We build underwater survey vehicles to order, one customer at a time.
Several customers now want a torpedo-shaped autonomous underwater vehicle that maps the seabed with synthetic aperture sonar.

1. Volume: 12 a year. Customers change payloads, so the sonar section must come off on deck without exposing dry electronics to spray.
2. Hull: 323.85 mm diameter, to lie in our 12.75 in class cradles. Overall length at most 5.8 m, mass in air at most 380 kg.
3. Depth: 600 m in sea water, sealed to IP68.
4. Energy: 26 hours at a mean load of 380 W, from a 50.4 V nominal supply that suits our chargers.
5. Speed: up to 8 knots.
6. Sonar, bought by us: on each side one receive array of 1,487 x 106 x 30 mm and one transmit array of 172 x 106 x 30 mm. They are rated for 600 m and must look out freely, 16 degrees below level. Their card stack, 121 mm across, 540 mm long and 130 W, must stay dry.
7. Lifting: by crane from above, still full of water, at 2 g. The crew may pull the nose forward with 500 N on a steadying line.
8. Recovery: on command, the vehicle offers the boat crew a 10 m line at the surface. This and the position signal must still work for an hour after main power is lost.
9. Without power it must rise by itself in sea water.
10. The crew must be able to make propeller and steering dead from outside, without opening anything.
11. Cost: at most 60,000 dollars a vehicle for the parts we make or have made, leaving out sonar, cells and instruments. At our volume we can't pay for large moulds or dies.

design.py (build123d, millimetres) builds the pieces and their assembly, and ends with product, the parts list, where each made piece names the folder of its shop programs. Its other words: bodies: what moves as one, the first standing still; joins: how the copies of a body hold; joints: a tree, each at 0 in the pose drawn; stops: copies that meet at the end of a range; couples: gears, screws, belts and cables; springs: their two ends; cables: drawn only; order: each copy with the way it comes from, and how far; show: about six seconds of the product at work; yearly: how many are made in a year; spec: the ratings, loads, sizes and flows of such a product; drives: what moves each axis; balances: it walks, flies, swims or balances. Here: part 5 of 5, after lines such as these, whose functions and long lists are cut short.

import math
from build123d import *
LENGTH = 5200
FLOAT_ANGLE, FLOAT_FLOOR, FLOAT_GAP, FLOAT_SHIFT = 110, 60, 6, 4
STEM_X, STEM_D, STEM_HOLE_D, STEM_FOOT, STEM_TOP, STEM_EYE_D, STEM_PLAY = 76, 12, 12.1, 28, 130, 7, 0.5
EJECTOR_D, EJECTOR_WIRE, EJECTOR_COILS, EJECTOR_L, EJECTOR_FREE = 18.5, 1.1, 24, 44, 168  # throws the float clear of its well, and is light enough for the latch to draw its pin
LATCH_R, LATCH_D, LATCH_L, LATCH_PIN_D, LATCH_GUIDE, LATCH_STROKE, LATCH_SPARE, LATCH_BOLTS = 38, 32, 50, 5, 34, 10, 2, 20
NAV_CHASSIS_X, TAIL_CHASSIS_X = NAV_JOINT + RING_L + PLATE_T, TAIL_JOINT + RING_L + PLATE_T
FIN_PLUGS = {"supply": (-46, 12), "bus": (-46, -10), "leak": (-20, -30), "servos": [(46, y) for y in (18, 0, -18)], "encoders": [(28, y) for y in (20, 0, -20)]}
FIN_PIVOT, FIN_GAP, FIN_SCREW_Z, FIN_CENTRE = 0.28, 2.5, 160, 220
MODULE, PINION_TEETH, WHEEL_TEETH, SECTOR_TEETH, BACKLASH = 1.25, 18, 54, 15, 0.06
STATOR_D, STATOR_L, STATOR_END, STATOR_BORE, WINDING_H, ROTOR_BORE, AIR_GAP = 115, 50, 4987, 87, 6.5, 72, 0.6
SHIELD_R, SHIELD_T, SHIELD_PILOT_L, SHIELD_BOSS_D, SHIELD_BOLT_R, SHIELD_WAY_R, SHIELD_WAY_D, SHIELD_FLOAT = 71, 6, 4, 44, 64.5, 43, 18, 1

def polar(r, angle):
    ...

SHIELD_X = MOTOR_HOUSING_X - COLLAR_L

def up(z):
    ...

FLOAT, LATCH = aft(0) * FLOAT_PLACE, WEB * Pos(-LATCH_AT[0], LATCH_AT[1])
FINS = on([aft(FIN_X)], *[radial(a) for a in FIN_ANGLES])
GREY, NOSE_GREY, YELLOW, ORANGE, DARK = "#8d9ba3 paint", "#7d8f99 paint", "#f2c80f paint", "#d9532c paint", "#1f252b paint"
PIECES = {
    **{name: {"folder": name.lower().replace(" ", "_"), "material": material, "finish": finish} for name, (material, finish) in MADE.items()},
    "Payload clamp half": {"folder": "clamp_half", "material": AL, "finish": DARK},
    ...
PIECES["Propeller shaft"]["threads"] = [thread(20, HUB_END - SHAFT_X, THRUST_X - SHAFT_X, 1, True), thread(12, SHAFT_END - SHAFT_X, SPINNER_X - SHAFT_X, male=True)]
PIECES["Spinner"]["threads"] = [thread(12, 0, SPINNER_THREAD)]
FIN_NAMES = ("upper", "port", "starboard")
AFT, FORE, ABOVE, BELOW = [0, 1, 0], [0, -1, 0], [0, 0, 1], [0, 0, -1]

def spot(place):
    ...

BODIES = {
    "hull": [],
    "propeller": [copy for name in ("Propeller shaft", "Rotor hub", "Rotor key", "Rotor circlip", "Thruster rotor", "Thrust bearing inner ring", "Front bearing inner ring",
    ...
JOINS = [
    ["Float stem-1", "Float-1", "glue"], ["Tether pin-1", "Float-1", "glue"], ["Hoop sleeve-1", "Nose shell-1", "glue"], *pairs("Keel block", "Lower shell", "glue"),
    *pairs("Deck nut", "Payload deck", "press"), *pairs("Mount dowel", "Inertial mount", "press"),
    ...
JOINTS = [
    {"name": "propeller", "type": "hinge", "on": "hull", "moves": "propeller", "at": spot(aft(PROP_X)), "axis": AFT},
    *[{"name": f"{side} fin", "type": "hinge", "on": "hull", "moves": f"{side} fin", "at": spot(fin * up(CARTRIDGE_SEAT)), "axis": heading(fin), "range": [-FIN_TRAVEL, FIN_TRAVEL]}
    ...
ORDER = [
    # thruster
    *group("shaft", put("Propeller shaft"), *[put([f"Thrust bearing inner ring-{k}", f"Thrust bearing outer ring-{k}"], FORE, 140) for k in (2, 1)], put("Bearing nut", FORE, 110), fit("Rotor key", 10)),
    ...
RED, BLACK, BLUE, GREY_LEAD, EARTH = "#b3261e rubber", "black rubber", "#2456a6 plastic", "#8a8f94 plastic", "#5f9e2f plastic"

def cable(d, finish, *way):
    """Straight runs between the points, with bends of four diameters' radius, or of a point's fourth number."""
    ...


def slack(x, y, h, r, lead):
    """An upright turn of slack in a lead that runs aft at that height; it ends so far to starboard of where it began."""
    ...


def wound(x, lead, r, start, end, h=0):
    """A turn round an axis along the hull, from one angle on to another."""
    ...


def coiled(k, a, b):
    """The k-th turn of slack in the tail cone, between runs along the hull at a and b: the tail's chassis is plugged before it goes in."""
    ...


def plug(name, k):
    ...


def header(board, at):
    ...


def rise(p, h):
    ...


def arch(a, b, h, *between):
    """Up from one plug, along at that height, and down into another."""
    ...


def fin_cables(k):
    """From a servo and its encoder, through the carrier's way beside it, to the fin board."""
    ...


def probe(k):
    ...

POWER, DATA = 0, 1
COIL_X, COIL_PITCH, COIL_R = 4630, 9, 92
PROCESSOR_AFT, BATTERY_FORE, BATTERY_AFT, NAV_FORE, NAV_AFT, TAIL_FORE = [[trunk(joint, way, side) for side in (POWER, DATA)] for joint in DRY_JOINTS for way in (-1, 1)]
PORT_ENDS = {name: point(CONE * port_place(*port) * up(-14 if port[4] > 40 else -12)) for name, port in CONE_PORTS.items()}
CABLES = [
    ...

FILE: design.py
    cable(4, RED, *arch(plug("Fin converter", 0), header("Fin board", FIN_PLUGS["supply"]), 70)),
    cable(4, BLUE, TAIL_FORE[DATA], rise(header("Fin board", FIN_PLUGS["bus"]), 60), header("Fin board", FIN_PLUGS["bus"])),
    cable(4, BLUE, TAIL_FORE[DATA], (4340, -40, 75), rise(plug("Thruster drive", 0), 50), plug("Thruster drive", 0)),
    cable(4, BLUE, TAIL_FORE[DATA], (4340, -45, 84), rise(plug("Modem electronics", 0), 60), plug("Modem electronics", 0)),
    cable(3, GREY_LEAD, probe(2), (TAIL_CHASSIS_X + 20, *probe(2)[1:]), (TAIL_CHASSIS_X + 4, -100, -75), (TAIL_CHASSIS_X + 4, -100, 5), rise(header("Fin board", FIN_PLUGS["leak"]), 5), header("Fin board", FIN_PLUGS["leak"])),
    cable(4, BLACK, PORT_ENDS["Modem transducer"], rise(PORT_ENDS["Modem transducer"], -95), (4590, 0, -92), *wound(4620, -20, COIL_R, 310, 480), (4590, plug("Modem electronics", 2)[1], 45),
          rise(plug("Modem electronics", 2), 45), plug("Modem electronics", 2)),
    cable(3, GREY_LEAD, TAIL_FORE[DATA], (4320, -20, 75), *slack(4400, -12, 75, 25, 6), (PORT_ENDS["Conductivity sensor"][0], 0, 75), PORT_ENDS["Conductivity sensor"]),
    cable(3, GREY_LEAD, TAIL_FORE[DATA], (4300, -35, 95), (4310, 90, 30), *slack(4350, 96, 30, 22, 6), (PORT_ENDS["Depth sensor"][0], 105, PORT_ENDS["Depth sensor"][2]), PORT_ENDS["Depth sensor"]),
    *[cable(d, finish, (STATOR_END - STATOR_L - WINDING_H, *polar(49, angle)), (SHIELD_X + 15, *polar(SHIELD_WAY_R, angle)), *coiled(turn, polar(SHIELD_WAY_R, angle), (plug("Thruster drive", k)[1], 45)),
            rise(plug("Thruster drive", k), 45), plug("Thruster drive", k)) for d, finish, angle, k, turn in ((9, ORANGE.replace("paint", "rubber"), 30, 3, 8), (4, GREY_LEAD, 150, 1, 6))],
    *[lead for k in range(3) for lead in fin_cables(k)],
]

product = {
    "name": "Autonomous underwater vehicle with SAMDIS 600 sonar",
    "yearly": 12,
    "pieces": PIECES,
    "bodies": BODIES,
    "joins": JOINS,
    "joints": JOINTS,
    "couples": [{"follows": f"{side} pinion", "drive": f"{side} fin", "ratio": -WHEEL_TEETH / PINION_TEETH, "between": [f"Pinion-{k}", f"Fin sector-{k}"]} for k, side in enumerate(FIN_NAMES, 1)],
    "drives": [
        {"joint": "propeller", "by": ["Thruster stator-1", "Thruster rotor-1"], "rated": 8.2, "peak": 23, "speed": 8400, "brake": False},
        *[{"joint": f"{side} fin", "by": [f"Fin servo-{k}", f"Fin servo output-{k}"], "rated": 6, "peak": 14, "speed": 40, "brake": False} for k, side in enumerate(FIN_NAMES, 1)],
        {"joint": "latch", "by": ["Latch solenoid-1", "Latch pin-1"], "rated": 15, "peak": 15, "speed": 80, "brake": False},
    ],
    "stops": [{"joint": "float", "at": 0, "between": ["Float-1", "Nose shell-1"]}],
    "springs": [{"copy": "Float spring-1", "from": ["hull", spot(FLOAT * Pos(STEM_X, 0, FLOAT_FLOOR))], "to": ["float", spot(FLOAT * Pos(STEM_X, 0, FLOAT_FLOOR + EJECTOR_L))]}],
    "cables": CABLES,
    "order": ORDER,
    "balances": True,
    "show": [
        {"move": {"propeller": 360, "port fin": -25, "starboard fin": 25}, "seconds": 1},
        {"move": {"propeller": 900, "port fin": 0, "starboard fin": 0}, "seconds": 0.8, "steady": True},
        {"move": {"propeller": 1440, "upper fin": 30, "port fin": -15, "starboard fin": -15}, "seconds": 1, "steady": True},
        {"move": {"propeller": 2160, "upper fin": -30, "port fin": 15, "starboard fin": 15}, "seconds": 1.5, "steady": True},
        {"move": {"propeller": 2520, "upper fin": 0, "port fin": 25, "starboard fin": -25}, "seconds": 1},
        {"move": {"latch": LATCH_STROKE}, "seconds": 0.3},
        {"move": {"float": 120}, "seconds": 0.9},
    ],
    "spec": {"size": [LENGTH, None, None], "grams": 327000, "depth_m": 600, "volts": 50.4, "watts": 380, "run_hours": 26, "ip": 68,
             # a fin hard over at 8 knots, the propeller's thrust and torque, a hand's hard pull on the hoop's steadying line, and a fore lug's share of the flooded vehicle at 2 g on the crane
             "loads": [{"on": "Fin-1", "newtons": 260, "way": [1, 0, 0], "at": spot(FINS[0] * up(FIN_CENTRE))}, {"on": "Propeller-1", "newtons": 240, "way": FORE}, {"joint": "propeller", "newton_metres": 8.2},
                       {"on": "Hoop-1", "newtons": 500, "way": FORE}, {"on": "Band lug-1", "newtons": 3900, "way": ABOVE}]},
}
